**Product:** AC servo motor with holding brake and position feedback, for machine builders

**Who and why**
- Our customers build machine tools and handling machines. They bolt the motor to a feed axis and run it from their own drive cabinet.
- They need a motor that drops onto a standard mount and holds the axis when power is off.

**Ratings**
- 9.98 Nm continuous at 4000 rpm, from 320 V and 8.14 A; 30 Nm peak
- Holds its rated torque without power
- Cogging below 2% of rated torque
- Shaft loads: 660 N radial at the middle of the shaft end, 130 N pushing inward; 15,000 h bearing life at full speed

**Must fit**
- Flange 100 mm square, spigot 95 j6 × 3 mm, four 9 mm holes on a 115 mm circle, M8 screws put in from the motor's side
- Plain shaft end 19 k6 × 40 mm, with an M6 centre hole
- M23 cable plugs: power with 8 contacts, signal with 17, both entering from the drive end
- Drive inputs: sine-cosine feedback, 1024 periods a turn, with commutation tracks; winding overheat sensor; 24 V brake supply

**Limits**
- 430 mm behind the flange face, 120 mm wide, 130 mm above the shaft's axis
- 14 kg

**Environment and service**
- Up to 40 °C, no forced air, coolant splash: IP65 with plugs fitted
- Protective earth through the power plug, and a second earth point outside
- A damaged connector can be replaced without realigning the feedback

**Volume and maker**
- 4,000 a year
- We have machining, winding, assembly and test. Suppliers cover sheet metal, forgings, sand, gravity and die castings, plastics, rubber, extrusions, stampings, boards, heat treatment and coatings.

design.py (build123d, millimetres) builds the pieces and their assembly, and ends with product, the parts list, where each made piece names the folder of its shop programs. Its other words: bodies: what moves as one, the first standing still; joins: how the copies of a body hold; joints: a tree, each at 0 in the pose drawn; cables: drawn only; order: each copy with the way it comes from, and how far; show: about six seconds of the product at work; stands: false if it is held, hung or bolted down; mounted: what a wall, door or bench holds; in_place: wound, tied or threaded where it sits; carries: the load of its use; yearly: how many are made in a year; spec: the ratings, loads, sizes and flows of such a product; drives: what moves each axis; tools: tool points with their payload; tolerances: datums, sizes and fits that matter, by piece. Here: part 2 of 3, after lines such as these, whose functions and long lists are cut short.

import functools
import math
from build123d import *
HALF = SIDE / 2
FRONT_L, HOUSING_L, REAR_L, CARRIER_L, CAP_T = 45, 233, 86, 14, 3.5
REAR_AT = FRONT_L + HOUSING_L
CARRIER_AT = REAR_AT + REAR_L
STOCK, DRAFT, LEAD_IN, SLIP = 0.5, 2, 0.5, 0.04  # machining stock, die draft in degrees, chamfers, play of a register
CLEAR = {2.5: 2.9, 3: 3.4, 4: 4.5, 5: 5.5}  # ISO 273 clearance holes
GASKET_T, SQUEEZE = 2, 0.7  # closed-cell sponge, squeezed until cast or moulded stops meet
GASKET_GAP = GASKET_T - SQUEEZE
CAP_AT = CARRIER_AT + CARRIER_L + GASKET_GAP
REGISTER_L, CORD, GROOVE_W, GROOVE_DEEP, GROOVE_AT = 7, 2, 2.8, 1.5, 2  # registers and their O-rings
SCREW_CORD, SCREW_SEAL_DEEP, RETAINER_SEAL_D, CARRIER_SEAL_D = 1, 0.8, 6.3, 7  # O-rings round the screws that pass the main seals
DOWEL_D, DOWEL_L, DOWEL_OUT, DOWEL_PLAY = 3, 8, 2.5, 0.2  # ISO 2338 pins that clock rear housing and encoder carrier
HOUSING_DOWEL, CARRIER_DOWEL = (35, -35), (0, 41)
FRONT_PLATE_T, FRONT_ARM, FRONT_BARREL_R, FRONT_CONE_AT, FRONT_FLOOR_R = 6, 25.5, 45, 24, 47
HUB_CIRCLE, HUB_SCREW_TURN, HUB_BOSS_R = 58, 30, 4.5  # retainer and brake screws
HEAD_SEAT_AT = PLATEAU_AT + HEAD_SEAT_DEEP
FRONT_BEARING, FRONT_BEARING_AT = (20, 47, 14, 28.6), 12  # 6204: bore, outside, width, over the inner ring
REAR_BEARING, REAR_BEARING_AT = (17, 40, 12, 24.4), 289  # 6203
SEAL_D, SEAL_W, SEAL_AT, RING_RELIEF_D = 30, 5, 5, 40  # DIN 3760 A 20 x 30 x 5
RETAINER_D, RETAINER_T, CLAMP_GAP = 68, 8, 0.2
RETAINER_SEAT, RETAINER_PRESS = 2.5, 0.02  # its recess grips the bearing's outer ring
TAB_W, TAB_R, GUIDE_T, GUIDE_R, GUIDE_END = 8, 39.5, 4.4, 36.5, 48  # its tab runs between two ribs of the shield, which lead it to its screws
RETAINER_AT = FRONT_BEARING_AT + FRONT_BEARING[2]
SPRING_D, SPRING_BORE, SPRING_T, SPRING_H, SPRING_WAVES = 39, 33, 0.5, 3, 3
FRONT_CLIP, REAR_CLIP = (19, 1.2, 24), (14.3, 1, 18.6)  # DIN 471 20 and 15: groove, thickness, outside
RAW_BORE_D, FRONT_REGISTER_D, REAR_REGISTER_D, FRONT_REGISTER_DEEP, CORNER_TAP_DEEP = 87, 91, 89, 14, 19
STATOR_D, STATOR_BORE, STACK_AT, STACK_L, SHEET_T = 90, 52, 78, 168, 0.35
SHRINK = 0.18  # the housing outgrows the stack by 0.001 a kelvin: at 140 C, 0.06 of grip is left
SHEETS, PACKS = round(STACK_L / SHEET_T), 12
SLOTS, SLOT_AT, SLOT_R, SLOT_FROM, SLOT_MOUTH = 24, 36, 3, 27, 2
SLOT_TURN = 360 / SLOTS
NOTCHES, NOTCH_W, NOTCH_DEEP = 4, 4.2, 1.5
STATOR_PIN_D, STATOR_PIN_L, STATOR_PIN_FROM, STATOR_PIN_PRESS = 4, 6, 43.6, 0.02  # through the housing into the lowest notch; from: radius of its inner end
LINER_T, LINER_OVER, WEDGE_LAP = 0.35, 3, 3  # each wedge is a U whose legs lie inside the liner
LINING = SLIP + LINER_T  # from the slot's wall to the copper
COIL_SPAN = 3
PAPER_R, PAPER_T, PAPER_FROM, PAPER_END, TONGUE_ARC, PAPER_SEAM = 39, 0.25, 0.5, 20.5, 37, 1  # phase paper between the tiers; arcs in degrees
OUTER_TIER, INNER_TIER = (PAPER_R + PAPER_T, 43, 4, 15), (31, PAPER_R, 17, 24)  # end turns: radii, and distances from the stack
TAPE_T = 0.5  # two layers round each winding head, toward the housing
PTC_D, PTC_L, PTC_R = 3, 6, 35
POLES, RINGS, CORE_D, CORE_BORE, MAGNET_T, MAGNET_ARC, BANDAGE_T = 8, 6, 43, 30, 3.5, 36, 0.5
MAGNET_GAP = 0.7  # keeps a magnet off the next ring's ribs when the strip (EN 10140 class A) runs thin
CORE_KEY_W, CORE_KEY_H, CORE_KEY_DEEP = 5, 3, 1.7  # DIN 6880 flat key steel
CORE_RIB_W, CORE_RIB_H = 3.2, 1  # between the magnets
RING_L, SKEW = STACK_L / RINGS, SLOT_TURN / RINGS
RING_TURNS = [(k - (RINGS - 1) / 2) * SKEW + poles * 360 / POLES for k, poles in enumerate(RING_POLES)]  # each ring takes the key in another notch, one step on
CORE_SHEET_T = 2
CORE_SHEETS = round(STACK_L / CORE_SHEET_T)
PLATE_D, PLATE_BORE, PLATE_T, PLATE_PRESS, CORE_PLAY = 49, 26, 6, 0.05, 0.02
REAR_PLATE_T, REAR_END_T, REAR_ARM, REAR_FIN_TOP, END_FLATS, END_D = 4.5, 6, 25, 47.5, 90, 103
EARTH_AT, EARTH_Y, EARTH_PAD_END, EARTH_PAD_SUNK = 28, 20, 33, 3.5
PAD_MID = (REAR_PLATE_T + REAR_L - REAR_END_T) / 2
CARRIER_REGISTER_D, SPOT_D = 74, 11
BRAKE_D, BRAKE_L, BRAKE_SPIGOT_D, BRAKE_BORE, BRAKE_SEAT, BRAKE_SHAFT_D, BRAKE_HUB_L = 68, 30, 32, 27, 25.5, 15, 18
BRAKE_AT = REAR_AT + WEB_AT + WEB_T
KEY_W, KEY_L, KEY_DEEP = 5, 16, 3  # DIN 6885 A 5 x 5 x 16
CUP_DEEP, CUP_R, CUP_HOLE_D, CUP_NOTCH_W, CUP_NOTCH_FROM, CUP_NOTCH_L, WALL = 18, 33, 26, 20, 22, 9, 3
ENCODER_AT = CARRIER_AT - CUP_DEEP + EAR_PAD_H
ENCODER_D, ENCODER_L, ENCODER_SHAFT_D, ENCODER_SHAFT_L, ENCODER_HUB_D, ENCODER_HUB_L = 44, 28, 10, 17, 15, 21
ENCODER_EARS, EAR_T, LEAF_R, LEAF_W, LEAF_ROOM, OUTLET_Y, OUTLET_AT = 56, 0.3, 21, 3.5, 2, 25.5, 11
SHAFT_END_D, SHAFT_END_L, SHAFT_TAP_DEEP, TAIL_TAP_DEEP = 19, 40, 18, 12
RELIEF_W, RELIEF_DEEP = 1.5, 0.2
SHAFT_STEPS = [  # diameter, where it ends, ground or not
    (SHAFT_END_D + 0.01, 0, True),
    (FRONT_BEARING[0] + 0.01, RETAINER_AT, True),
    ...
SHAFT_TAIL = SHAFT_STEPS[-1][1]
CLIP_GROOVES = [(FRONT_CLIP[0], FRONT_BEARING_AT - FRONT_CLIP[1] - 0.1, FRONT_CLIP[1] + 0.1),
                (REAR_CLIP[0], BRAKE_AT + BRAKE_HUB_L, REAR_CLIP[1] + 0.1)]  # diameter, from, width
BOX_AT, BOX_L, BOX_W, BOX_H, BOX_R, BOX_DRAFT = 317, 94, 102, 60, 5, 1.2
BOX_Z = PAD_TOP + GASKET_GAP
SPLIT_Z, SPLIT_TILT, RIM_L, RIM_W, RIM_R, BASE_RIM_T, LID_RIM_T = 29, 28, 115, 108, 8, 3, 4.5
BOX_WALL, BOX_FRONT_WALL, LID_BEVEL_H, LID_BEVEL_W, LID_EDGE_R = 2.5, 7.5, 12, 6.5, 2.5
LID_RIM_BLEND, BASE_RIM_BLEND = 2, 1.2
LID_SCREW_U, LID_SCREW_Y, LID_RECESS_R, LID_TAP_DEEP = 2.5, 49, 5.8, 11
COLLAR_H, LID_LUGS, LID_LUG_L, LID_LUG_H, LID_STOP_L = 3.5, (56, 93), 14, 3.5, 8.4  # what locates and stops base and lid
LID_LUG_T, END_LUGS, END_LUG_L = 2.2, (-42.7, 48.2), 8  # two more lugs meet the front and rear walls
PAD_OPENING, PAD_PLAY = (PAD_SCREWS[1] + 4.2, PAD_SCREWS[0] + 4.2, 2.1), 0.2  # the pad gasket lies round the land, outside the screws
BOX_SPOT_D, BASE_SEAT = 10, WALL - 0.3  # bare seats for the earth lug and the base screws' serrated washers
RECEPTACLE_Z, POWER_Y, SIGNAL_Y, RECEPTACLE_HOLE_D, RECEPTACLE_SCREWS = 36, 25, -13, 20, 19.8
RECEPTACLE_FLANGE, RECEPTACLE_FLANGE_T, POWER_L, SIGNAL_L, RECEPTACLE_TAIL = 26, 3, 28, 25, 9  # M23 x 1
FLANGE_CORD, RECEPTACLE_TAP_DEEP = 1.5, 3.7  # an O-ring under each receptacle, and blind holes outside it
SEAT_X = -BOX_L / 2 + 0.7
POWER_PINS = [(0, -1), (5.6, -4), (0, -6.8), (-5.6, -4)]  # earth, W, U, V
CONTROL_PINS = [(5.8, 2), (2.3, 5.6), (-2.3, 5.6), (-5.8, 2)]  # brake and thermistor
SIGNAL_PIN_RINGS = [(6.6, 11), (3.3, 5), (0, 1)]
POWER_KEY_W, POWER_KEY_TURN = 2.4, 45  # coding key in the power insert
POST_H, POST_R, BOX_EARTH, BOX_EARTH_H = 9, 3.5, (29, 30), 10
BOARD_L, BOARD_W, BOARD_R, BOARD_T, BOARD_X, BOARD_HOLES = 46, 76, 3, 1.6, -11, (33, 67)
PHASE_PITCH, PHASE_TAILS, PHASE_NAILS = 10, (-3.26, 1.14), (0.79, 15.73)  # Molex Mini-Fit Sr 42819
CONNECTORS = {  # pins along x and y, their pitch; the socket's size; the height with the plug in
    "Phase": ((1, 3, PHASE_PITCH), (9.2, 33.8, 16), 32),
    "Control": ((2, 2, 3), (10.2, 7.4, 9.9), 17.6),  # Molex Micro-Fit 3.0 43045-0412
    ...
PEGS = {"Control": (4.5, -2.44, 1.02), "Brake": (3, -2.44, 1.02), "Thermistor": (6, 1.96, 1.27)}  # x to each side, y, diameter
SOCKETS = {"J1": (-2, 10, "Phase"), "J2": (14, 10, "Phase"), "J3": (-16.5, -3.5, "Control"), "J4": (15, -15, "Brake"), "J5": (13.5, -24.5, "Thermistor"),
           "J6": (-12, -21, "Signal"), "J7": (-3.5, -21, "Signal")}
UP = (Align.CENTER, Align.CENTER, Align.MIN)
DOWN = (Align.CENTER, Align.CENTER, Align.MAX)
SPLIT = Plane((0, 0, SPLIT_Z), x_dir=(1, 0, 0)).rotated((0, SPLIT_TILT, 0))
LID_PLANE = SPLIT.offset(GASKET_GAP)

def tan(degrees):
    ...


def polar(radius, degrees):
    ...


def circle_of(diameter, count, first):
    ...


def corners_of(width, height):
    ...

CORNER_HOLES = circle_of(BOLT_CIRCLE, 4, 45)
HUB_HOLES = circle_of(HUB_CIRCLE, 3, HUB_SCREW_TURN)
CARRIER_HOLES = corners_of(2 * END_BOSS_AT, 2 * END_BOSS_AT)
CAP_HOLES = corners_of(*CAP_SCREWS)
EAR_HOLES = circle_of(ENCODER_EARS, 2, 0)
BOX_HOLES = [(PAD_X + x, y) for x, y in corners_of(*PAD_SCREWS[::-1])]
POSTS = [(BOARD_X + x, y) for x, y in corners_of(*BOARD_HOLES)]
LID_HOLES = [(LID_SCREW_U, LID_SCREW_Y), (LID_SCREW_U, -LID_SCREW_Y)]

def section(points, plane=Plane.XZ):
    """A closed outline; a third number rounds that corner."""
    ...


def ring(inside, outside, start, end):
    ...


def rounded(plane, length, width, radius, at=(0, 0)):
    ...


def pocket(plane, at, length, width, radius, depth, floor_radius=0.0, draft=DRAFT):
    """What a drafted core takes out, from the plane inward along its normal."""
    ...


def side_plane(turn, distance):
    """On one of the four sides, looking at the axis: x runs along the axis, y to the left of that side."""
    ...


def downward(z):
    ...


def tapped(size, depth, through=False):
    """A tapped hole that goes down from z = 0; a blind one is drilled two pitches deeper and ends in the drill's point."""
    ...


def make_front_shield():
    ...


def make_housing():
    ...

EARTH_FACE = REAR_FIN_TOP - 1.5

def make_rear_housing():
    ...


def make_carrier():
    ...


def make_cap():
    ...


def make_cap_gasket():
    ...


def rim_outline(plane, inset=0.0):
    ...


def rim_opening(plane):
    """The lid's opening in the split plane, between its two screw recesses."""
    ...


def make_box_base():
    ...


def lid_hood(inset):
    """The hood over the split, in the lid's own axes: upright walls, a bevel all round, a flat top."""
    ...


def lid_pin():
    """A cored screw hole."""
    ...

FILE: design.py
def make_box_lid():
    top = Plane(LID_PLANE.location.inverse() * Pos(0, 0, BOX_H))
    with BuildPart() as room:
        add(lid_hood(BOX_WALL))
        for u, y in LID_HOLES:
            across = 2 * (LID_RECESS_R + WALL + 1)
            add(pocket(downward(45), (u, y + math.copysign(6, y)), across, across + 12, LID_RECESS_R + WALL, 46, draft=1.5), mode=Mode.SUBTRACT)
        for u, y in corners_of(*LID_LUGS):
            add(pocket(downward(47), (u, y + math.copysign(2.5, y)), LID_LUG_L + 4, 11, 2.5, 48, draft=1.5), mode=Mode.SUBTRACT)
        for u in END_LUGS:
            add(pocket(downward(20), (u + math.copysign(4, u), 0), 12, END_LUG_L + 2, 2, 21, draft=1.5), mode=Mode.SUBTRACT)
        extrude(section([(8 - RIM_L / 2, -5), (9 - RIM_L / 2, 15), (-RIM_L, 15), (-RIM_L, -5)]), RIM_W, both=True, mode=Mode.SUBTRACT)
    with BuildPart() as rim:
        extrude(rim_outline(Plane.XY), LID_RIM_T, taper=DRAFT)
        fillet(rim.faces().sort_by(Axis.Z)[-1].edges(), LID_RIM_BLEND)
        for u, y in LID_HOLES:  # flat seats for the washers
            add(pocket(Plane.XY, (u, math.copysign(RIM_W / 2 - LID_RECESS_R - 0.1, y)), 2 * LID_RECESS_R + 2, 2 * LID_RECESS_R, 3, LID_RIM_T))
    with BuildPart() as lid:
        add(lid_hood(0))
        extrude(rim_outline(Plane.XY, 0.5), BOX_H, taper=DRAFT, mode=Mode.INTERSECT)
        add(rim.part)
        split(bisect_by=top, keep=Keep.BOTTOM)
        add(room.part, mode=Mode.SUBTRACT)
        for u, y in LID_HOLES:
            add(pocket(downward(BOX_H - 15), (u, -y - math.copysign(6, y)), 2 * LID_RECESS_R + 1, 2 * LID_RECESS_R + 13, LID_RECESS_R, BOX_H - 15 - LID_RIM_T, draft=1.5), mode=Mode.SUBTRACT)
        for place in corners_of(*LID_LUGS):
            add(pocket(downward(0), place, LID_LUG_L, LID_LUG_T, 1, LID_LUG_H, draft=5))
        for u in END_LUGS:
            add(pocket(downward(0), (u, 0), LID_LUG_T, END_LUG_L, 1, LID_LUG_H, draft=5))
        for u, y in LID_HOLES:  # stops under the screws
            reach = RIM_W / 2 - 0.2 - LID_SCREW_Y
            add(pocket(downward(0), (u, y + math.copysign(reach / 2, y)), LID_STOP_L, reach, 0.5, GASKET_GAP))
        with Locations(LID_HOLES):
            add(lid_pin(), mode=Mode.SUBTRACT)
    return lid.part


def lid_gasket_sketch():
    with BuildSketch() as sketch:
        add(rim_outline(Plane.XY, 0.3))
        add(rim_opening(Plane.XY), mode=Mode.SUBTRACT)
        with Locations(LID_HOLES):  # the seal runs inside the screws
            Circle(CLEAR[5] / 2, mode=Mode.SUBTRACT)
        with Locations([(u, y + math.copysign(4.7, y)) for u, y in LID_HOLES]):
            RectangleRounded(LID_STOP_L + 0.6, 10, 0.5, mode=Mode.SUBTRACT)
    return sketch.sketch


def make_lid_gasket():
    with BuildPart() as gasket:
        extrude(lid_gasket_sketch(), GASKET_T)
    return gasket.part


def pad_gasket_sketch():
    with BuildSketch() as sketch:
        RectangleRounded(REAR_L - REAR_END_T - REAR_PLATE_T, 2 * REAR_ARM, 2)
        RectangleRounded(*PAD_OPENING, mode=Mode.SUBTRACT)
    return sketch.sketch


def make_pad_gasket():
    with BuildPart() as gasket:
        extrude(pad_gasket_sketch(), GASKET_T)
    return gasket.part


# ---- Shaft and rotor

CENTRE_HOLES = [(6, SHAFT_TAP_DEEP, 9.6), (4, TAIL_TAP_DEEP, 6.2)]  # thread, its depth, countersink of 60 degrees
KEY_AT = BRAKE_AT + BRAKE_HUB_L / 2
CORE_KEYWAY_FLOOR = CORE_BORE / 2 - CORE_KEY_DEEP


def shaft_outline(grinding_stock=0.0):
    """Radius and station along the shaft: a chamfer on each step's free end."""
    points, start = [], -SHAFT_END_L
    for k, (diameter, end, ground) in enumerate(SHAFT_STEPS):
        more = grinding_stock * ground
        r = diameter / 2 + more
        before = SHAFT_STEPS[k - 1][0] if k else 0
        after = SHAFT_STEPS[k + 1][0] if k + 1 < len(SHAFT_STEPS) else 0
        first = (1 if k == 0 else min(LEAD_IN, (diameter - before) / 5)) + more
        last = min(LEAD_IN, (diameter - after) / 5) + more
        if 0 < diameter - before < LEAD_IN:  # too small a step for a shoulder: a lead-in cone
            points.append((r, start + 2 * LEAD_IN + 5 * more))
        else:
            points += [(r - first, start), (r, start + first)] if before < diameter else [(r, start)]
        points += [(r, end - last), (r - last, end)] if after < diameter else [(r, end)]
        start = end
    return points


def shaft_grooves():
    """Diameter, from, width: a grinding relief at the shoulder of each ground seat, and the circlips' grooves."""
    grooves = list(CLIP_GROOVES)
    for (left, at, left_ground), (right, _, right_ground) in zip(SHAFT_STEPS, SHAFT_STEPS[1:]):
        if left < right and left_ground:
            grooves.append((round(left - 2 * RELIEF_DEEP, 1), at - RELIEF_W, RELIEF_W))
        if right < left and right_ground:
            grooves.append((round(right - 2 * RELIEF_DEEP, 1), at, RELIEF_W))
    return sorted(grooves, key=lambda groove: groove[1])


def make_shaft():
    with BuildPart() as shaft:
        revolve(section([(0, -SHAFT_END_L), *shaft_outline(), (0, SHAFT_TAIL)]))
        for diameter, start, width in shaft_grooves():
            revolve(ring(diameter / 2, CORE_BORE, start, start + width), mode=Mode.SUBTRACT)
        for (size, depth, mouth), place in zip(CENTRE_HOLES, (Location((0, 0, -SHAFT_END_L), (180, 0, 0)), Location((0, 0, SHAFT_TAIL)))):
            with Locations(place):
                add(tapped(size, depth), mode=Mode.SUBTRACT)
                Cone(0, mouth / 2, mouth / 2 / tan(30), align=DOWN, mode=Mode.SUBTRACT)
        with Locations((0, CORE_KEYWAY_FLOOR, STACK_AT + STACK_L / 2)):  # keyway for the core
            Box(CORE_KEY_W, CORE_BORE, STACK_L, align=(Align.CENTER, Align.MIN, Align.CENTER), mode=Mode.SUBTRACT)
        with BuildSketch(Plane((0, BRAKE_SHAFT_D / 2 - KEY_DEEP, KEY_AT), x_dir=(0, 0, 1), z_dir=(0, 1, 0))):
            SlotOverall(KEY_L, KEY_W)
        extrude(amount=KEY_W, mode=Mode.SUBTRACT)
    return shaft.part


def rotor_lamination_sketch():
    """Ribs place the magnets; the notch that takes the key sets a ring's skew."""
    with BuildSketch() as sketch:
        Circle(CORE_D / 2)
        with PolarLocations(CORE_D / 2, POLES, 180 / POLES):
            RectangleRounded(2 * CORE_RIB_H, CORE_RIB_W, 0.5)
        Circle(CORE_BORE / 2, mode=Mode.SUBTRACT)
        for turn in RING_TURNS:
            with PolarLocations(CORE_KEYWAY_FLOOR, 1, 90 - turn):
                RectangleRounded(2 * (CORE_KEY_H + 0.3), CORE_KEY_W + SLIP, 0.3, mode=Mode.SUBTRACT)
    return sketch.sketch


def make_rotor_lamination():
    with BuildPart() as lamination:
        extrude(rotor_lamination_sketch(), CORE_SHEET_T)
    return lamination.part


PLATE_RELIEF_R, PLATE_RELIEF_DEEP = 17.5, 2
PLATE_BORE_LINE = [(PLATE_RELIEF_R + PLATE_RELIEF_DEEP, PLATE_T), (PLATE_RELIEF_R, PLATE_T - PLATE_RELIEF_DEEP), (PLATE_BORE / 2 + 0.3, PLATE_T - PLATE_RELIEF_DEEP),
                   (PLATE_BORE / 2, PLATE_T - PLATE_RELIEF_DEEP - 0.3), (PLATE_BORE / 2, LEAD_IN), (PLATE_BORE / 2 + LEAD_IN, 0)]


def make_balance_plate():
    """Its thick rim is drilled as the balancing machine asks; those holes differ from motor to motor and are left off"""
    with BuildPart() as plate:
        revolve(section([(PLATE_D / 2, 0), (PLATE_D / 2, PLATE_T - LEAD_IN), (PLATE_D / 2 - LEAD_IN, PLATE_T), *PLATE_BORE_LINE]))
    return plate.part


def make_magnet():
    with BuildPart() as magnet:
        revolve(ring(CORE_D / 2, CORE_D / 2 + MAGNET_T, MAGNET_GAP / 2, RING_L - MAGNET_GAP / 2).rotate(Axis.Z, -MAGNET_ARC / 2), revolution_arc=MAGNET_ARC)
    return magnet.part


def make_bandage():
    with BuildPart() as bandage:
        revolve(ring(CORE_D / 2 + MAGNET_T, CORE_D / 2 + MAGNET_T + BANDAGE_T, 0, STACK_L))
    return bandage.part


RETAINER_SEAT_R = (FRONT_BEARING[1] - RETAINER_PRESS) / 2
RETAINER_RECESS = [(RETAINER_SEAT_R + LEAD_IN, 0), (RETAINER_SEAT_R, LEAD_IN), (RETAINER_SEAT_R, RETAINER_SEAT)]


def retainer_sketch():
    with BuildSketch() as sketch:
        Circle(RETAINER_D / 2)
        Rectangle(TAB_W, TAB_R, align=(Align.CENTER, Align.MAX))
        fillet([v for v in sketch.vertices() if v.Y < -HUB_CIRCLE / 2], 1.5)
        Circle(RING_RELIEF_D / 2, mode=Mode.SUBTRACT)
    return sketch.sketch


def make_retainer():
    with BuildPart() as retainer:
        extrude(retainer_sketch(), RETAINER_T)
        revolve(section([(0, 0), *RETAINER_RECESS, (0, RETAINER_SEAT)]), mode=Mode.SUBTRACT)
        with Locations(HUB_HOLES):
            Cylinder(4 / 2, RETAINER_T, align=UP, mode=Mode.SUBTRACT)
    return retainer.part


# ---- Stator

def slot_sketch(inset, start):
    """A slot along x between parallel teeth, with a round bottom."""
    half, r = SLOT_TURN / 2, SLOT_R - inset
    x, y = polar(r, 90 + half)
    neck = y - (SLOT_AT + x - start) * tan(half)
    with BuildSketch() as sketch:
        with BuildLine():
            Polyline((SLOT_AT + x, y), (start, neck), (start, -neck), (SLOT_AT + x, -y))
            ThreePointArc((SLOT_AT + x, -y), (SLOT_AT + r, 0), (SLOT_AT + x, y))
        make_face()
    return sketch.sketch


def stator_slot_sketch():
    """The slot with its mouth, which opens into the bore."""
    with BuildSketch() as sketch:
        add(slot_sketch(0, SLOT_FROM))
        chamfer(sketch.vertices().group_by(Axis.X)[0], 0.2)
        with Locations((SLOT_FROM - 0.5, 0)):
            Rectangle(3, SLOT_MOUTH)
    return sketch.sketch


def stator_notch_sketch():
    """For the keys of the stacking jig, and of the press that clocks the stator in the housing; the lowest takes the stator's pin."""
    return rounded(Plane.XY, 2 * NOTCH_DEEP, NOTCH_W, 0.3, (STATOR_D / 2, 0))


def make_stator_lamination():
    with BuildPart() as lamination:
        with BuildSketch():
            Circle((STATOR_D + SHRINK) / 2)
            Circle(STATOR_BORE / 2, mode=Mode.SUBTRACT)
            with PolarLocations(0, SLOTS):
                add(stator_slot_sketch(), mode=Mode.SUBTRACT)
            with PolarLocations(0, NOTCHES):
                add(stator_notch_sketch(), mode=Mode.SUBTRACT)
        extrude(amount=SHEET_T)
    return lamination.part


WEDGE_FROM, LINER_FROM = SLOT_FROM + SLIP, SLOT_FROM + 0.25
WEDGE_END = LINER_FROM + WEDGE_LAP
LINER_L = STACK_L + 2 * LINER_OVER


def slot_liner_sketch():
    with BuildSketch() as sketch:
        with Locations((-SLOT_AT, 0)):
            add(slot_sketch(SLIP, LINER_FROM))
            add(slot_sketch(LINING, LINER_FROM - 1), mode=Mode.SUBTRACT)
    return sketch.sketch


def make_slot_liner():
    with BuildPart() as liner:
        extrude(slot_liner_sketch(), LINER_L)
    return liner.part


def copper_sketch():
    """What liner and wedge leave of the slot."""
    with BuildSketch() as sketch:
        add(slot_sketch(LINING, WEDGE_END))
        add(slot_sketch(LINING + LINER_T, WEDGE_FROM + LINER_T))
    return sketch.sketch


def slot_wedge_sketch():
    with BuildSketch() as sketch:
        with Locations((-SLOT_AT, 0)):
            add(slot_sketch(LINING, WEDGE_FROM))
            add(copper_sketch(), mode=Mode.SUBTRACT)
    return sketch.sketch


def make_slot_wedge():
    with BuildPart() as wedge:
        extrude(slot_wedge_sketch(), LINER_L)
    return wedge.part


def coil(tier):
    """19 turns of two wires, drawn as one bundle: two sides in their slots, and an end turn beyond each end of the stack."""
    inside, outside, near, far = tier
    span = COIL_SPAN * SLOT_TURN
    sweep = span + 2 * math.degrees(math.asin((SLOT_R - LINING) / SLOT_AT)) + 1
    with BuildPart() as bundle:
        for turn in (-span / 2, span / 2):
            extrude(Pos(0, 0, 1.5 - far) * copper_sketch().rotate(Axis.Z, turn), STACK_L + 2 * far - 3, dir=(0, 0, 1))
        for z in (-(near + far) / 2, STACK_L + (near + far) / 2):
            revolve(rounded(Plane.XZ.rotated((0, 0, -sweep / 2)), outside - inside, far - near, 1.6, ((inside + outside) / 2, z)), revolution_arc=sweep)
            if inside > SLOT_AT:  # the outer tier bends out over the yoke
                for turn in (-span / 2, span / 2):
                    extrude(rounded(side_plane(turn, inside + 1), far - near - 1, 2 * (SLOT_R - LINING) - 0.1, 2, (z, 0)), inside + 1 - SLOT_AT + 1)
    return bundle.part


def make_outer_coil():
    return coil(OUTER_TIER)


def make_inner_coil():
    return coil(INNER_TIER)


def make_sensed_coil():
    """An inner coil whose rear end turn is laid round a thermistor."""
    with BuildPart() as bundle:
        add(coil(INNER_TIER))
        with Locations((PTC_R, 0, STACK_L + INNER_TIER[3])):
            Cylinder(PTC_D / 2, PTC_L, align=DOWN, mode=Mode.SUBTRACT)
    return bundle.part


def make_thermistor():
    with BuildPart() as bead:
        Cylinder(PTC_D / 2, PTC_L, align=DOWN)
        fillet(bead.edges().sort_by(Axis.Z)[0], 0.6)
    return bead.part


TONGUES = [(k + 0.5) * 4 * SLOT_TURN for k in range(SLOTS // 4)]  # one under each outer coil


def make_phase_paper():
    """A band round the inner tier, with tongues that run under the outer tier and lap the slot liners."""
    with BuildPart() as paper:
        revolve(ring(PAPER_R, PAPER_R + PAPER_T, OUTER_TIER[3], PAPER_END).rotate(Axis.Z, PAPER_SEAM / 2), revolution_arc=360 - PAPER_SEAM)
        for turn in TONGUES:
            revolve(ring(PAPER_R, PAPER_R + PAPER_T, PAPER_FROM, OUTER_TIER[3]).rotate(Axis.Z, turn - TONGUE_ARC / 2), revolution_arc=TONGUE_ARC)
    return paper.part


def make_head_tape():
    with BuildPart() as tape:
        revolve(ring(OUTER_TIER[1], OUTER_TIER[1] + TAPE_T, PAPER_FROM, INNER_TIER[3]))
    return tape.part


# ---- Connection board

def pin_grid(kind):
    """The poles in the order of their numbers."""
    columns, rows, pitch = CONNECTORS[kind][0]
    return [((i - (columns - 1) / 2) * pitch, ((rows - 1) / 2 - j) * pitch) for j in range(rows) for i in range(columns)]


def socket_pins(name):
    x, y, kind = SOCKETS[name]
    return [(x + u, y + v) for u, v in pin_grid(kind)]


def socket_holes(kind):
    """x, y and diameter of the holes under a socket."""
    if kind == "Phase":
        return [(x, y, 2.8) for _, y in pin_grid(kind) for x in PHASE_TAILS] + [(PHASE_NAILS[0], side * PHASE_NAILS[1], 3) for side in (1, -1)]
    if kind == "Signal":
        return []
    x, y, diameter = PEGS[kind]
    return [(u, v, 1.02) for u, v in pin_grid(kind)] + [(side * x, y, diameter) for side in (1, -1)]


def make_board():
    with BuildPart() as board:
        with BuildSketch():
            RectangleRounded(BOARD_L, BOARD_W, BOARD_R)
            with Locations(corners_of(*BOARD_HOLES)):
                Circle(3.2 / 2, mode=Mode.SUBTRACT)
            for at_x, at_y, kind in SOCKETS.values():
                for x, y, diameter in socket_holes(kind):
                    with Locations((at_x + x, at_y + y)):
                        Circle(diameter / 2, mode=Mode.SUBTRACT)
        extrude(amount=BOARD_T)
    return board.part


def socket(kind):
    """Its latch is left off"""
    depth, width, height = CONNECTORS[kind][1]
    with BuildPart() as header:
        Box(depth, width, height, align=UP)
        with Locations((0, 0, height / 3)):
            Box(depth - 1.6, width - 1.6, height, align=UP, mode=Mode.SUBTRACT)
        with Locations((depth / 2, 0, height / 3)):  # keyway
            Box(2, 1.6, height, align=UP, mode=Mode.SUBTRACT)
        for x, y, diameter in socket_holes(kind):
            with Locations((x, y)):
                Cylinder(diameter / 2 - 0.1, BOARD_T + 1.5, align=DOWN)
    return header.part


def plug(kind):
    _, (depth, width, height), top = CONNECTORS[kind]
    with BuildPart() as body:
        with Locations((0, 0, height / 3)):
            Box(depth - 1.6, width - 1.6, top - height / 3, align=UP)
        with Locations((depth / 2 - 0.5, 0, height / 3)):  # key
            Box(1, 1.4, top - height / 3, align=UP)
        with Locations((0, 0, height)):
            Box(depth * 1.3 if kind == "Phase" else depth, width - 1, top - height, align=UP)
    return body.part


# ---- Bought units

def make_brake_body():
    with BuildPart() as brake:
        r, spigot = BRAKE_D / 2, (BRAKE_SPIGOT_D - SLIP) / 2
        revolve(section([(BRAKE_BORE / 2, -2), (spigot - 0.3, -2), (spigot, -1.7), (spigot, 0), (r, 0), (r, 4), (r - 1.5, 4), (r - 1.5, 7.4), (r, 7.4), (r, 11.4), (r - 1.5, 11.4), (r - 1.5, 12),
                         (r, 12), (r, BRAKE_L - 1), (r - 1, BRAKE_L), (BRAKE_BORE / 2, BRAKE_L), (BRAKE_BORE / 2, 7.4), (25, 7.4), (25, 4), (BRAKE_BORE / 2, 4)]))
        with Locations([(x, y, BRAKE_L) for x, y in HUB_HOLES]):
            CounterBoreHole(CLEAR[4] / 2, 3.75, BRAKE_L - BRAKE_SEAT, BRAKE_L)
    return brake.part


def make_brake_rotor():
    with BuildPart() as rotor:
        hub = BRAKE_BORE / 2 - 0.5
        revolve(section([(BRAKE_SHAFT_D / 2, 0), (hub, 0), (hub, 4.2), (24.5, 4.2), (24.5, 7.2), (hub, 7.2), (hub, BRAKE_HUB_L), (BRAKE_SHAFT_D / 2, BRAKE_HUB_L)]))
        Box(KEY_W, BRAKE_SHAFT_D / 2 + KEY_W - KEY_DEEP + 0.3, BRAKE_HUB_L, align=(Align.CENTER, Align.MIN, Align.MIN), mode=Mode.SUBTRACT)
    return rotor.part


def make_encoder_body():
    """Its coupling is a ring of spring leaf, fast to the body above and below and to the carrier left and right: stiff in turning, soft along the axis."""
    r, hub = ENCODER_D / 2, ENCODER_HUB_D / 2 + 0.05
    with BuildPart() as encoder:
        with BuildSketch():
            SlotOverall(ENCODER_EARS + 6, 6)
            Circle(LEAF_R)
            Circle(LEAF_R - LEAF_W, mode=Mode.SUBTRACT)
            with Locations(EAR_HOLES):
                Circle(3.2 / 2, mode=Mode.SUBTRACT)
        extrude(amount=EAR_T)
        with Locations([(x, y, EAR_T) for x, y in circle_of(2 * LEAF_R - LEAF_W, 2, 90)]):
            Cylinder(LEAF_W / 2 - 0.2, LEAF_ROOM - EAR_T, align=UP)
        revolve(section([(hub, LEAF_ROOM), (r, LEAF_ROOM), (r, ENCODER_L - 1), (r - 1, ENCODER_L), (hub, ENCODER_L)]))
        with Locations((0, OUTLET_Y - 0.5, OUTLET_AT)):  # where its lead is gripped
            Box(10, 9, 12, align=UP)
    return encoder.part


def make_encoder_hub():
    with BuildPart() as hub:
        revolve(section([(ENCODER_SHAFT_D / 2, 0), (ENCODER_HUB_D / 2, 0), (ENCODER_HUB_D / 2, ENCODER_HUB_L), (CLEAR[4] / 2, ENCODER_HUB_L),
                         (CLEAR[4] / 2, ENCODER_SHAFT_L + 0.5), (ENCODER_SHAFT_D / 2, ENCODER_SHAFT_L + 0.5)]))
    return hub.part


SHELL_BEAD, INSERT_BEAD = (9, 11, 1.7, 2.4), (8, 9.1, -5, -3)  # hold the shell in its flange and the insert in its shell: radii, from, to


def receptacle_flange():
    with BuildPart() as flange:
        with BuildSketch():
            RectangleRounded(RECEPTACLE_FLANGE, RECEPTACLE_FLANGE, 3)
            Circle(RECEPTACLE_HOLE_D / 2 - 0.1, mode=Mode.SUBTRACT)
            with Locations(corners_of(RECEPTACLE_SCREWS, RECEPTACLE_SCREWS)):
                Circle(2.7 / 2, mode=Mode.SUBTRACT)
        extrude(amount=RECEPTACLE_FLANGE_T)
        Cylinder(RECEPTACLE_HOLE_D / 2 + 2.2, 0.75 * FLANGE_CORD, align=UP, mode=Mode.SUBTRACT)
        revolve(ring(*SHELL_BEAD), mode=Mode.SUBTRACT)
    return flange.part


def receptacle_shell(outside, bore):
    """An M23 shell on z = 0, with a collar whose flats clear the screws."""
    tail = RECEPTACLE_HOLE_D / 2 - 0.1
    with BuildPart() as shell:
        with BuildSketch(Plane.XY.offset(RECEPTACLE_FLANGE_T)):
            Circle(13.3)
            Rectangle(23, 23, rotation=45, mode=Mode.INTERSECT)
        extrude(amount=3.5)
        revolve(section([(0, -RECEPTACLE_TAIL), (tail - LEAD_IN, -RECEPTACLE_TAIL), (tail, LEAD_IN - RECEPTACLE_TAIL), (tail, 5), *outside, (0, outside[-1][1])]))
        revolve(ring(*SHELL_BEAD))
        revolve(section([(0, -RECEPTACLE_TAIL), (8.5, -RECEPTACLE_TAIL), (8.5, 6), (bore, 6), (bore, POWER_L), (0, POWER_L)]), mode=Mode.SUBTRACT)
        revolve(ring(*INSERT_BEAD), mode=Mode.SUBTRACT)
    return shell.part


def make_power_shell():
    with BuildPart() as shell:
        add(receptacle_shell([(11.2, 5), (11.2, 9), (11.5, 9.3), (11.5, 20), (10.5, 21), (10.5, POWER_L - 1)], 9.6))
        add(receptacle_flange())
    return shell.part


def make_signal_shell():
    return receptacle_shell([(11.2, 5), (11.2, 7.5), (11.7, 7.8), (11.7, 10), (10.9, 10.4), (10.9, 12), (11.5, 12.6), (11.5, SIGNAL_L - 0.5), (11, SIGNAL_L)], 10)


SIGNAL_PINS = [p for radius, count in SIGNAL_PIN_RINGS for p in circle_of(2 * radius, count, 90)]
INSERT_FACE = 14


def insert(outside, pins):
    with BuildPart() as insulator:
        revolve(section([(0, -RECEPTACLE_TAIL), (8.5, -RECEPTACLE_TAIL), (8.5, 6), *outside, (0, INSERT_FACE)]))
        revolve(ring(*INSERT_BEAD))
        for diameter, places in pins:
            with Locations(places):
                add(contact(diameter, 2 * INSERT_FACE), mode=Mode.SUBTRACT)
    return insulator.part


def make_power_insert():
    bore = 9
    with BuildPart() as insulator:
        add(insert([(9.6, 6), (9.6, POWER_L - 1), (10.4, POWER_L - 1), (10.2, POWER_L), (bore, POWER_L), (bore, INSERT_FACE)], [(2, POWER_PINS), (1, CONTROL_PINS)]))
        with Locations((0, 0, INSERT_FACE)), PolarLocations(bore - 0.4, 1, POWER_KEY_TURN):
            Box(1.2, POWER_KEY_W, POWER_L - INSERT_FACE, align=UP)
    return insulator.part


def make_signal_insert():
    return insert([(10, 6), (10, SIGNAL_L - 2), (9.5, SIGNAL_L - 2), (9.5, INSERT_FACE)], [(1, SIGNAL_PINS)])


def contact(diameter, length):
    """Its collar holds it in the insert."""
    with BuildPart() as pin:
        revolve(section([(0, -RECEPTACLE_TAIL), (diameter / 2, -RECEPTACLE_TAIL), (diameter / 2, length, 0.45 * diameter), (0, length)]))
        Cylinder(diameter / 2 + 0.5, 2, align=UP)
    return pin.part


LUG_BARREL, LUG_L = Location((-6, 0, 1.7), (0, -45, 0)), 6


def make_ring_lug():
    with BuildPart() as lug:
        with BuildSketch():
            Circle(4)
            with Locations((-4, 0)):
                Rectangle(8, 3.6)
            Circle(4.3 / 2, mode=Mode.SUBTRACT)
        extrude(amount=0.8)
        with Locations(LUG_BARREL):
            Cylinder(2.2, LUG_L, align=UP)
            Cylinder(1.3, LUG_L, align=UP, mode=Mode.SUBTRACT)
    return lug.part

# ---- Standard parts

def bearing_ring(bearing, outer):
    """The inner ring with the balls, or the outer ring with its seals; no cage"""
    bore, outside, width, shoulder = bearing
    a, b, land, track, ball = bore / 2, outside / 2, shoulder / 2, (bore + outside) / 4, 0.145 * (outside - bore)
    with BuildPart() as race:
        if outer:
            lip, rim = land + 0.3, 2 * track - land
            revolve(section([(lip, 0), (b - 0.3, 0), (b, 0.3), (b, width - 0.3), (b - 0.3, width), (lip, width), (lip, width - 1.2), (rim, width - 1.2), (rim, 1.2), (lip, 1.2)]))
            with Locations((0, 0, width / 2)):
                Torus(track, ball + 0.03, mode=Mode.SUBTRACT)
        else:
            revolve(section([(a, 0.3), (a + 0.3, 0), (land, 0), (land, width), (a + 0.3, width), (a, width - 0.3)]))
            with Locations((0, 0, width / 2)), PolarLocations(track, 8, 10):
                Sphere(ball)
    return race.part


def make_shaft_seal():
    lip, r = FRONT_BEARING[0] / 2 - 0.2, SEAL_D / 2 + 0.12
    with BuildPart() as seal:
        revolve(section([(r - 0.4, 0), (r, 0.5), (r, SEAL_W), (r - 1.2, SEAL_W), (r - 1.2, 1.2), (lip + 1.8, 1.2), (lip + 1.8, SEAL_W - 0.6), (lip + 0.7, SEAL_W - 0.6), (lip, SEAL_W - 1.4), (lip + 0.8, 1.5), (lip + 0.8, 0)]))
    return seal.part


def make_wave_spring():
    """Free, it stands 1.5 taller than its gap; drawn 0.2 taller"""
    steps, rise = 12 * SPRING_WAVES, SPRING_H + 0.2 - SPRING_T
    heights = [rise * (1 - math.cos(math.tau * SPRING_WAVES * k / steps)) / 2 for k in range(steps + 1)]
    cuts = [ring(SPRING_BORE / 2, SPRING_D / 2, z, z + SPRING_T).rotate(Axis.Z, 360 * k / steps) for k, z in enumerate(heights)]
    with BuildPart() as spring:
        loft(cuts[:steps // 2 + 1], ruled=True)
        loft(cuts[steps // 2:], ruled=True)
    return spring.part


def circlip(groove, thickness, outside):
    lug = outside / 2 - 0.2
    with BuildPart() as clip:
        with BuildSketch():
            with Locations((0, -0.4)):
                Circle(outside / 2)
            with Locations((2.6, lug), (-2.6, lug)):
                Circle(2.1)
                Circle(0.9, mode=Mode.SUBTRACT)
            Circle(groove / 2, mode=Mode.SUBTRACT)
            Rectangle(1.6, outside, align=(Align.CENTER, Align.MIN), mode=Mode.SUBTRACT)
        extrude(amount=thickness)
    return clip.part


def o_ring(bore, cord):
    with BuildPart() as seal:
        Torus((bore + cord) / 2, cord / 2)
    return seal.part


def make_key():
    with BuildPart() as key:
        with BuildSketch():
            SlotOverall(KEY_L, KEY_W)
        extrude(amount=KEY_W)
    return key.part


def make_core_key():
    with BuildPart() as key:
        Box(STACK_L - 1, CORE_KEY_W, CORE_KEY_H, align=UP)
    return key.part


def make_dowel(size=DOWEL_D, length=DOWEL_L):
    """ISO 2338; the stator's pin is shorter than that standard's."""
    with BuildPart() as pin:
        Cylinder(size / 2, length, align=UP)
        chamfer(pin.edges().filter_by(GeomType.CIRCLE), 0.3)
    return pin.part


def shank(size, length):
    with BuildPart() as part:
        Cylinder(size / 2, length, align=DOWN)
        chamfer(part.edges().sort_by(Axis.Z)[0], 0.12 * size)
    return part.part


def pan_screw(size, length):
    """ISO 7045."""
    across, high = {3: (5.6, 2.4), 4: (8, 3.1), 5: (9.5, 3.7)}[size]
    with BuildPart() as screw:
        Cylinder(across / 2, high, align=UP)
        fillet(screw.edges().sort_by(Axis.Z)[-1], 0.58 * high)
        for turn in (0, 90):
            extrude(section([(-0.55 * size, high), (-0.15 * size, 0.3 * high), (0.15 * size, 0.3 * high), (0.55 * size, high)], Plane.XZ.rotated((0, 0, turn))), 0.1 * size, both=True, mode=Mode.SUBTRACT)
        add(shank(size, length))
    return screw.part


def cap_screw(size, length):
    """ISO 4762."""
    across, key = {2.5: (4.5, 2), 4: (7, 3), 5: (8.5, 4)}[size]
    with BuildPart() as screw:
        Cylinder(across / 2, size, align=UP)
        chamfer(screw.edges().sort_by(Axis.Z)[-1], 0.08 * size)
        with BuildSketch(Plane.XY.offset(size)):
            RegularPolygon(key / 2, 6, major_radius=False)
        extrude(amount=-0.55 * size, mode=Mode.SUBTRACT)
        add(shank(size, length))
    return screw.part


WASHERS = {4: (4.3, 8, 0.5), 5: (5.3, 9, 0.6)}  # lock washers as tightened, without their teeth


def washer(size):
    bore, outside, thickness = WASHERS[size]
    with BuildPart() as disc:
        revolve(ring(bore / 2, outside / 2, 0, thickness))
    return disc.part


# ---- Places

def on_axis(station, turn=0, at=(0, 0), flipped=False):
    return Plane((station, 0, HALF), x_dir=(0, 1, 0), z_dir=(1, 0, 0)).location * Rot(0, 0, turn) * Pos(*at) * Rot(180 * flipped, 0, 0)


BOX = Pos(BOX_AT, 0, HALF + BOX_Z)
LID = BOX * LID_PLANE.location
BOARD = BOX * Pos(BOARD_X, 0, POST_H)
POWER, SIGNAL = (BOX * Plane((SEAT_X, y, RECEPTACLE_Z), x_dir=(0, -1, 0), z_dir=(-1, 0, 0)).location for y in (POWER_Y, SIGNAL_Y))
EARTH = on_axis(REAR_AT + EARTH_AT, at=(-EARTH_FACE, EARTH_Y)) * Rot(0, -90, 0)
CARRIER = on_axis(CARRIER_AT)
EARTH_BOSS = BOX * Pos(*BOX_EARTH, BOX_EARTH_H)
COILS = SLOTS // 2
COIL_TURNS = [(2 * k + COIL_SPAN / 2) * SLOT_TURN for k in range(COILS)]  # phases U, V, W in turn; tiers outer, inner in turn
STACK_BACK = STACK_AT + STACK_L
COIL_BACK = STACK_BACK + INNER_TIER[3]
SENSED = (1, 3, 5)  # one coil of each phase holds a thermistor
PAPER_TURN = COIL_TURNS[0] - TONGUES[0]
GROOVE_MID = GROOVE_AT + GROOVE_W / 2
LUG_T = 0.8


def magnet_place(pole, k):
    return on_axis(STACK_AT + k * RING_L, pole * 360 / POLES + (k - (RINGS - 1) / 2) * SKEW)


def socket_place(name):
    return BOARD * Pos(*SOCKETS[name][:2], BOARD_T)


if __name__ == "__main__":
    stator_lamination, rotor_lamination, liner, wedge = make_stator_lamination(), make_rotor_lamination(), make_slot_liner(), make_slot_wedge()
    outer_coil, inner_coil, magnet, balance_plate = make_outer_coil(), make_inner_coil(), make_magnet(), make_balance_plate()
    sensed_coil, thermistor, phase_paper, head_tape, dowel = make_sensed_coil(), make_thermistor(), make_phase_paper(), make_head_tape(), make_dowel()
    phase_socket, phase_plug, signal_socket, signal_plug = socket("Phase"), plug("Phase"), socket("Signal"), plug("Signal")
    power_pin, control_pin, signal_pin = contact(2, POWER_L - 2), contact(1, POWER_L - 3), contact(1, SIGNAL_L - 3)
    corner_screw, retainer_screw, base_screw, earth_screw = pan_screw(5, 20), pan_screw(4, 25), pan_screw(4, 10), pan_screw(4, 6)
    short_screw, cover_screw, receptacle_screw = pan_screw(3, 6), pan_screw(3, 12), cap_screw(2.5, 6)
    brake_screw, carrier_screw, lid_screw = cap_screw(4, 35), cap_screw(4, 12), cap_screw(5, 16)
    earth_washer, lid_washer, flange_seal = washer(4), washer(5), o_ring(RECEPTACLE_HOLE_D, FLANGE_CORD)
    retainer_seal, carrier_seal = o_ring(4, SCREW_CORD), o_ring(5, SCREW_CORD)
    assembly = Compound(children=[
        on_axis(FRONT_L) * make_housing(),  # Housing-1
        on_axis(0) * make_front_shield(),  # Front shield-1
        on_axis(REAR_AT) * make_rear_housing(),  # Rear housing-1
        CARRIER * make_carrier(),  # Encoder carrier-1
        on_axis(CARRIER_AT + CARRIER_L - SQUEEZE / 2) * make_cap_gasket(),  # Cap gasket-1
        on_axis(CAP_AT) * make_cap(),  # Rear cap-1
        *[on_axis(STACK_AT + k * SHEET_T) * stator_lamination for k in range(SHEETS)],  # Stator lamination
        *[on_axis(STACK_AT - LINER_OVER, k * SLOT_TURN, (SLOT_AT, 0)) * liner for k in range(SLOTS)],  # Slot liner
        *[on_axis(STACK_AT - LINER_OVER, k * SLOT_TURN, (SLOT_AT, 0)) * wedge for k in range(SLOTS)],  # Slot wedge
        *[on_axis(STACK_AT, turn) * outer_coil for turn in COIL_TURNS[::2]],  # Outer coil
        *[on_axis(STACK_AT, COIL_TURNS[k]) * sensed_coil for k in SENSED],  # Sensed coil
        *[on_axis(STACK_AT, COIL_TURNS[k]) * inner_coil for k in range(SENSED[-1] + 2, COILS, 2)],  # Inner coil
        *[on_axis(COIL_BACK, COIL_TURNS[k], (PTC_R, 0)) * thermistor for k in SENSED],  # Thermistor
        *[on_axis(station, PAPER_TURN, flipped=station == STACK_AT) * phase_paper for station in (STACK_AT, STACK_BACK)],  # Phase paper
        *[on_axis(station, flipped=station == STACK_AT) * head_tape for station in (STACK_AT, STACK_BACK)],  # End-turn tape
        *[on_axis(station + DOWEL_OUT - DOWEL_L, at=p) * dowel for station, p in ((REAR_AT, HOUSING_DOWEL), (CARRIER_AT, CARRIER_DOWEL))],  # Dowel
        on_axis(STACK_AT + STACK_L / 2, at=(0, -STATOR_PIN_FROM)) * Rot(90, 0, 0) * make_dowel(STATOR_PIN_D, STATOR_PIN_L),  # Stator pin-1
        on_axis(0) * make_shaft(),  # Shaft-1
        Pos(STACK_AT + STACK_L / 2, 0, HALF + CORE_KEYWAY_FLOOR) * make_core_key(),  # Core key-1
        *[on_axis(STACK_AT + k * CORE_SHEET_T, RING_TURNS[k * RINGS // CORE_SHEETS]) * rotor_lamination for k in range(CORE_SHEETS)],  # Rotor lamination
        on_axis(STACK_AT, flipped=True) * balance_plate,  # Balance plate-1
        on_axis(STACK_BACK) * balance_plate,  # Balance plate-2
        *[magnet_place(pole, k) * magnet for pole in range(0, POLES, 2) for k in range(RINGS)],  # North magnet
        *[magnet_place(pole, k) * magnet for pole in range(1, POLES, 2) for k in range(RINGS)],  # South magnet
        on_axis(STACK_AT) * make_bandage(),  # Bandage-1
        on_axis(FRONT_BEARING_AT) * bearing_ring(FRONT_BEARING, False),  # Front bearing inner ring-1
        on_axis(FRONT_BEARING_AT) * bearing_ring(FRONT_BEARING, True),  # Front bearing outer ring-1
        on_axis(REAR_BEARING_AT) * bearing_ring(REAR_BEARING, False),  # Rear bearing inner ring-1
        on_axis(REAR_BEARING_AT) * bearing_ring(REAR_BEARING, True),  # Rear bearing outer ring-1
        on_axis(RETAINER_AT - RETAINER_SEAT) * make_retainer(),  # Bearing retainer-1
        on_axis(FRONT_BEARING_AT - FRONT_CLIP[1]) * circlip(*FRONT_CLIP),  # Front circlip-1
        on_axis(BRAKE_AT + BRAKE_HUB_L) * circlip(*REAR_CLIP),  # Rear circlip-1
        on_axis(SEAL_AT) * make_shaft_seal(),  # Shaft seal-1
        on_axis(REAR_BEARING_AT + REAR_BEARING[2] - 0.1) * make_wave_spring(),  # Wave spring-1
        on_axis(FRONT_L + GROOVE_MID) * o_ring(FRONT_REGISTER_D - 2 * GROOVE_DEEP, CORD),  # Front O-ring-1
        on_axis(REAR_AT - GROOVE_MID) * o_ring(REAR_REGISTER_D - 2 * GROOVE_DEEP, CORD),  # Rear O-ring-1
        on_axis(CARRIER_AT - GROOVE_MID) * o_ring(CARRIER_REGISTER_D - 2 * GROOVE_DEEP, CORD),  # Carrier O-ring-1
        *[on_axis(HEAD_SEAT_AT + SCREW_SEAL_DEEP / 2, at=p) * retainer_seal for p in HUB_HOLES],  # Retainer screw O-ring
        *[on_axis(CARRIER_AT - SCREW_SEAL_DEEP / 2, at=p) * carrier_seal for p in CARRIER_HOLES],  # Carrier screw O-ring
        Pos(KEY_AT, 0, HALF + BRAKE_SHAFT_D / 2 - KEY_DEEP) * make_key(),  # Brake key-1
        on_axis(BRAKE_AT) * make_brake_body(),  # Brake body-1
        on_axis(BRAKE_AT) * make_brake_rotor(),  # Brake rotor-1
        on_axis(ENCODER_AT) * make_encoder_body(),  # Encoder body-1
        on_axis(ENCODER_AT) * make_encoder_hub(),  # Encoder hub-1
        Pos(REAR_AT + PAD_MID, 0, HALF + BOX_Z - GASKET_T) * make_pad_gasket(),  # Pad gasket-1
        BOX * make_box_base(),  # Box base-1
        LID * Pos(0, 0, -GASKET_T) * make_lid_gasket(),  # Lid gasket-1
        LID * make_box_lid(),  # Box lid-1
        POWER * make_power_shell(),  # Power receptacle-1
        POWER * make_power_insert(),  # Power insert-1
        *[POWER * Pos(*p) * power_pin for p in POWER_PINS],  # Power pin
        *[POWER * Pos(*p) * control_pin for p in CONTROL_PINS],  # Control pin
        SIGNAL * make_signal_shell(),  # Signal receptacle-1
        SIGNAL * receptacle_flange(),  # Signal flange-1
        SIGNAL * make_signal_insert(),  # Signal insert-1
        *[SIGNAL * Pos(*p) * signal_pin for p in SIGNAL_PINS],  # Signal pin
        *[place * Pos(0, 0, 0.375 * FLANGE_CORD) * flange_seal for place in (POWER, SIGNAL)],  # Receptacle O-ring
        BOARD * make_board(),  # Connection board-1
        *[socket_place(name) * phase_socket for name in ("J1", "J2")],  # Phase socket
        *[socket_place(name) * phase_plug for name in ("J1", "J2")],  # Phase plug
        socket_place("J3") * socket("Control"),  # Control socket-1
        socket_place("J3") * plug("Control"),  # Control plug-1
        socket_place("J4") * socket("Brake"),  # Brake socket-1
        socket_place("J4") * plug("Brake"),  # Brake plug-1
        socket_place("J5") * socket("Thermistor"),  # Thermistor socket-1
        socket_place("J5") * plug("Thermistor"),  # Thermistor plug-1
        *[socket_place(name) * signal_socket for name in ("J6", "J7")],  # Signal socket
        *[socket_place(name) * signal_plug for name in ("J6", "J7")],  # Signal plug
        EARTH_BOSS * make_ring_lug(),  # Earth lug-1
        *[on_axis(FRONT_L - FRONT_PLATE_T, at=p, flipped=True) * corner_screw for p in CORNER_HOLES],  # Corner screw
        *[on_axis(REAR_AT + REAR_PLATE_T, at=p) * corner_screw for p in CORNER_HOLES],  # Corner screw
        *[on_axis(HEAD_SEAT_AT, at=p, flipped=True) * retainer_screw for p in HUB_HOLES],  # Retainer screw
        *[on_axis(BRAKE_AT + BRAKE_SEAT, at=p) * brake_screw for p in HUB_HOLES],  # Brake screw
        *[on_axis(CARRIER_AT + WALL, at=p) * carrier_screw for p in CARRIER_HOLES],  # Carrier screw
        on_axis(ENCODER_AT + ENCODER_HUB_L) * carrier_screw,  # Encoder screw-1
        *[on_axis(ENCODER_AT + EAR_T, at=p) * short_screw for p in EAR_HOLES],  # Coupling screw
        *[on_axis(CAP_AT + CAP_T, at=p) * cover_screw for p in CAP_HOLES],  # Cap screw
        *[BOX * Pos(x, y, BASE_SEAT) * earth_washer for x, y in BOX_HOLES],  # Base washer
        *[BOX * Pos(x, y, BASE_SEAT + WASHERS[4][2]) * base_screw for x, y in BOX_HOLES],  # Base screw
        *[BOX * Pos(x, y, POST_H + BOARD_T) * short_screw for x, y in POSTS],  # Board screw
        *[place * Pos(x, y, RECEPTACLE_FLANGE_T) * receptacle_screw for place in (POWER, SIGNAL) for x, y in corners_of(RECEPTACLE_SCREWS, RECEPTACLE_SCREWS)],  # Receptacle screw
        *[LID * Pos(u, y, LID_RIM_T) * lid_washer for u, y in LID_HOLES],  # Lid washer
        *[LID * Pos(u, y, LID_RIM_T + WASHERS[5][2]) * lid_screw for u, y in LID_HOLES],  # Lid screw
        *[place * earth_washer for place in (EARTH, EARTH_BOSS * Pos(0, 0, LUG_T))],  # Earth washer
        *[place * Pos(0, 0, WASHERS[4][2]) * earth_screw for place in (EARTH, EARTH_BOSS * Pos(0, 0, LUG_T))],  # Earth screw
    ])


# ---- Wiring

def point(place, x=0.0, y=0.0, z=0.0):
    return (place * Pos(x, y, z)).position


def over_axis(station, y, z):
    return Vector(station, y, HALF + z)


def round_axis(station, radius, turn):
    return over_axis(station, *polar(radius, turn))


def lead(diameter, colour, *corners):
    """A lead along a line of corners, each bent to a little over three diameters."""
    ways = [(b - a).normalized() for a, b in zip(corners, corners[1:])]
    through = [(corners[0], ways[0])]
    for corner, before, after in zip(corners[1:], ways, ways[1:]):
        back = max(3.2 * diameter * tan(before.get_angle(after) / 2), 1.5)
        through += [(corner - before * back, before), (corner + after * back, after)]
    through.append((corners[-1], ways[-1]))
    return {"d": diameter, "finish": f"{colour} plastic", "through": [["frame", [round(v, 2) for v in p], [round(v, 3) for v in way]] for p, way in through]}


PHASE_D, THIN_D, LINK_D, SIGNAL_D, DRAIN_D = 2.4, 1.3, 2.4, 4.5, 0.8
PHASE_COLOURS = ("black", "brown", "grey")
LINK_R, LINK_LANES = 41.2, (17, 19.5, 22)  # between phase paper and tape: radius, and each phase's distance behind the stack
LEAD_R = 33  # where the phase leads leave the end turns
RISER_AT, RISER_Z, PHASE_LANES = 338, 38, (9, 13.5, 4.5)  # where the phase leads run over the brake and turn up


def link(first, second, phase):
    """A link in glass sleeving behind the stack, from the end turn of one coil to that of another; the inner tier is reached beyond the phase paper."""
    start = COIL_TURNS[first] + 2
    span = (COIL_TURNS[second] - 2 - start) % 360
    steps = round(span / 11)
    way = [(LINK_LANES[phase], LINK_R)] * (steps + 1)
    for k, end, next_to in ((first, 0, 1), (second, -1, -2)):
        way[end], way[next_to] = ((LINK_LANES[-1], INNER_TIER[1]), (LINK_LANES[-1], LINK_R)) if k % 2 else ((OUTER_TIER[3], LINK_R), way[next_to])
    return lead(LINK_D, "yellow", *(round_axis(STACK_BACK + behind, radius, start + span * k / steps) for k, (behind, radius) in enumerate(way)))


def from_bead(bead, to, behind):
    """The start and the corners of a thermistor's wire that is tied along the end turns to that angle."""
    start = COIL_TURNS[SENSED[bead]]
    steps = round(abs(to - start) / 12)
    return [round_axis(COIL_BACK, PTC_R, start), *(round_axis(COIL_BACK + behind, PTC_R + 1.5, start + (to - start) * k / steps) for k in range(1, steps + 1))]


def into_plug(name, pole, diameter):
    """The last corner and the end of a lead that comes down into a plug."""
    top = point(BOARD, *socket_pins(name)[pole], BOARD_T + CONNECTORS[SOCKETS[name][2]][2])
    return top + (0, 0, 3.2 * diameter + 1), top


def up_to_plug(name, pole, diameter, foot):
    """From the foot of a rise, up through the window and over into a plug."""
    over, top = into_plug(name, pole, diameter)
    return Vector(foot.X, foot.Y, over.Z), over, top


def from_pin(place, diameter):
    """The start and first corner of a lead that leaves a pin of the power receptacle."""
    tail = point(POWER, *place, -RECEPTACLE_TAIL)
    return tail, tail + (2.4 * diameter, 0, 0)


def cables():
    leads = [link(k % COILS, (k + 3) % COILS, first % 3) for first in (3, 1, 5) for k in range(first, first + 9, 3)]
    leads += [link(10, 0, 1), link(0, 2, 0)]  # star point
    for pole, phase, turn, bends in ((1, 0, 95, [(292, 9, 37)]), (0, 1, 70, [(294, 13, 37)]), (2, 2, 150, [(288, -14, 32), (298, 4.5, 38)])):
        foot = over_axis(RISER_AT, PHASE_LANES[phase], RISER_Z)
        leads.append(lead(PHASE_D, PHASE_COLOURS[phase], round_axis(COIL_BACK, LEAD_R, turn), round_axis(COIL_BACK + 8, LEAD_R, turn), *(over_axis(*b) for b in bends),
                          foot, *up_to_plug("J2", pole, PHASE_D, foot)))
        over, top = into_plug("J1", pole, PHASE_D)
        leads.append(lead(PHASE_D, PHASE_COLOURS[phase], *from_pin(POWER_PINS[3 - pole], 1.3 * PHASE_D), over - (14.7, 0, 0), over, top))
    barrel = point(EARTH_BOSS * LUG_BARREL, z=LUG_L)
    tail, _ = from_pin(POWER_PINS[0], PHASE_D)
    leads.append(lead(PHASE_D, "green", tail, tail + (14, 0, -1), tail + (24, 7, 0), barrel + (-19, 0, 19), barrel))  # green and yellow
    for pin, (pole, colour) in enumerate(((0, "white"), (2, "white"), (1, "blue"), (3, "red"))):
        over, top = into_plug("J3", pole, THIN_D)
        leads.append(lead(THIN_D, colour, *from_pin(CONTROL_PINS[pin], 1.5 * THIN_D), over_axis(284, 11 + 5 * pin, 100 + 2 * pin), over_axis(283.5, 4 + pin, 95 + 2.5 * pin),
                          over + (0, 0, 1.5 * pin), top))
    for pole, colour in enumerate(("red", "blue")):
        foot = round_axis(BRAKE_AT + BRAKE_L - 4, BRAKE_D / 2, 92 - 3 * pole)
        leads.append(lead(THIN_D, colour, foot, *up_to_plug("J4", pole, THIN_D, foot)))
    for bead, following in enumerate(SENSED[1:]):  # the three beads in series
        leads.append(lead(THIN_D, "white", *from_bead(bead, COIL_TURNS[following] - 12, 1.2), round_axis(COIL_BACK, PTC_R, COIL_TURNS[following])))
    for pole, bead, turn, y in ((0, 2, 136, -16.5), (2, 0, 108, -15)):
        foot = over_axis(331, y, 42)
        leads.append(lead(THIN_D, "white", *from_bead(bead, turn, 2.8), over_axis(281, y - 0.5, 32), over_axis(291, y + 8.5, 39), foot - (26, 0, 0), foot, *up_to_plug("J5", pole, THIN_D, foot)))
    outlet, tail = over_axis(ENCODER_AT + OUTLET_AT, 0, OUTLET_Y), point(SIGNAL, z=-RECEPTACLE_TAIL)
    over, top = into_plug("J7", 7, SIGNAL_D)
    leads.append(lead(SIGNAL_D, "green", outlet, outlet - (12.7, 0, 0), over_axis(336, -10, 104), Vector(over.X, over.Y, HALF + 104), top))
    over, top = into_plug("J6", 7, SIGNAL_D)
    leads.append(lead(SIGNAL_D, "green", tail, Vector(over.X, over.Y, tail.Z), top))
    rim = point(SIGNAL, *polar(RECEPTACLE_HOLE_D / 2 - 1, -45), -RECEPTACLE_TAIL)  # the screen's drain wire is bonded to the shell
    over, top = into_plug("J6", -1, DRAIN_D)
    leads.append(lead(DRAIN_D, "black", rim, rim + (3, 0, 0), Vector(over.X, over.Y, rim.Z), top))
    return leads


# ---- Product

def copies(name, count=1, first=1):
    return [f"{name}-{k}" for k in range(first, first + count)]


def made(folder, material, finish, **more):
    return {"folder": folder, "material": material, "finish": finish, **more}


def bought(name, material, finish, **more):
    return {"bought": name, "material": material, "finish": finish, **more}


def put(names, way, travel):
    return {"put": names if isinstance(names, list) else [names], "from": list(way), "travel": travel}


def stacked(names):
    return [{"put": names[:1]}, *[put(name, REAR, 2) for name in names[1:]]]


FRONT, REAR, ABOVE = (-1, 0, 0), (1, 0, 0), (0, 0, 1)
LID_WAY = tuple(SPLIT.z_dir)
STATOR_SHEETS, ROTOR_SHEETS = copies("Stator lamination", SHEETS), copies("Rotor lamination", CORE_SHEETS)
LINERS, WEDGES = copies("Slot liner", SLOTS), copies("Slot wedge", SLOTS)
MAGNETS = [f"{'South' if pole % 2 else 'North'} magnet-{pole // 2 * RINGS + k + 1}" for pole in range(POLES) for k in range(RINGS)]
COIL_NAMES = [name for pair in zip(copies("Outer coil", COILS // 2), copies("Sensed coil", len(SENSED)) + copies("Inner coil", COILS // 2 - len(SENSED))) for name in pair]
THERMISTORS, PAPERS, TAPES = copies("Thermistor", len(SENSED)), copies("Phase paper", 2), copies("End-turn tape", 2)
SLOT_COILS = [COIL_NAMES[(slot - COIL_SPAN * (slot % 2)) // 2 % COILS] for slot in range(SLOTS)]
POWER_UNIT = ["Power receptacle-1", "Power insert-1", *copies("Power pin", len(POWER_PINS)), *copies("Control pin", len(CONTROL_PINS))]
SIGNAL_UNIT = ["Signal receptacle-1", "Signal flange-1", "Signal insert-1", *copies("Signal pin", len(SIGNAL_PINS))]
SOCKET_NAMES = [*copies("Phase socket", 2), "Control socket-1", "Brake socket-1", "Thermistor socket-1", *copies("Signal socket", 2)]
PLUG_NAMES = [name.replace("socket", "plug") for name in SOCKET_NAMES]
BLACK = "black paint"
MAGNET_NAME = "NdFeB arc magnet N38UH, nickel-plated, 27.3 x 3.5 x 36 degrees, magnetised on the rotor"
WIRE = "enamelled copper winding wire 2 x 0.85, class H, 19 turns"
FRONT_BEARING_NAME, REAR_BEARING_NAME = "sealed deep-groove ball bearing 6204-2RZ, 20 x 47 x 14", "sealed deep-groove ball bearing 6203-2RZ, 17 x 40 x 12"
POWER_NAME, SIGNAL_NAME = "M23 power receptacle, 8 pins, 630 V 30 A", "M23 signal receptacle, 17 pins"
BRAKE_NAME = "spring-applied holding brake 24 V 18 W, 10 Nm"
ENCODER_NAME = "hollow-shaft sine-cosine encoder 5 V, 1024 periods, with index and commutation tracks, lead, and stator coupling for 0.8 of end float"
CONNECTOR_NAMES = {"Phase": "Molex Mini-Fit Sr connector, 3 poles, 600 V 50 A, 105 C", "Control": "Molex Micro-Fit 3.0 latching connector, 2 x 2 poles, 5 A, 105 C",
                   "Brake": "Molex Micro-Fit 3.0 latching connector, 2 x 1 poles, 5 A, 105 C", "Thermistor": "Molex Micro-Fit 3.0 latching connector, 3 poles in one row, 5 A, 105 C",
                   "Signal": "Molex Pico-Clasp latching connector, 15 poles, 1 A, 105 C"}
SERRATED_NAME = "serrated lock washer DIN 6798 A 4.3 x 8 x 0.5"

product = {
    "name": "AC servo motor",
    "yearly": 4000,
    "pieces": {
        "Housing": made("housing", "aluminium 6063-T6", BLACK),
        "Front shield": made("front_shield", "aluminium A380", BLACK),
        "Rear housing": made("rear_housing", "aluminium A380", BLACK),
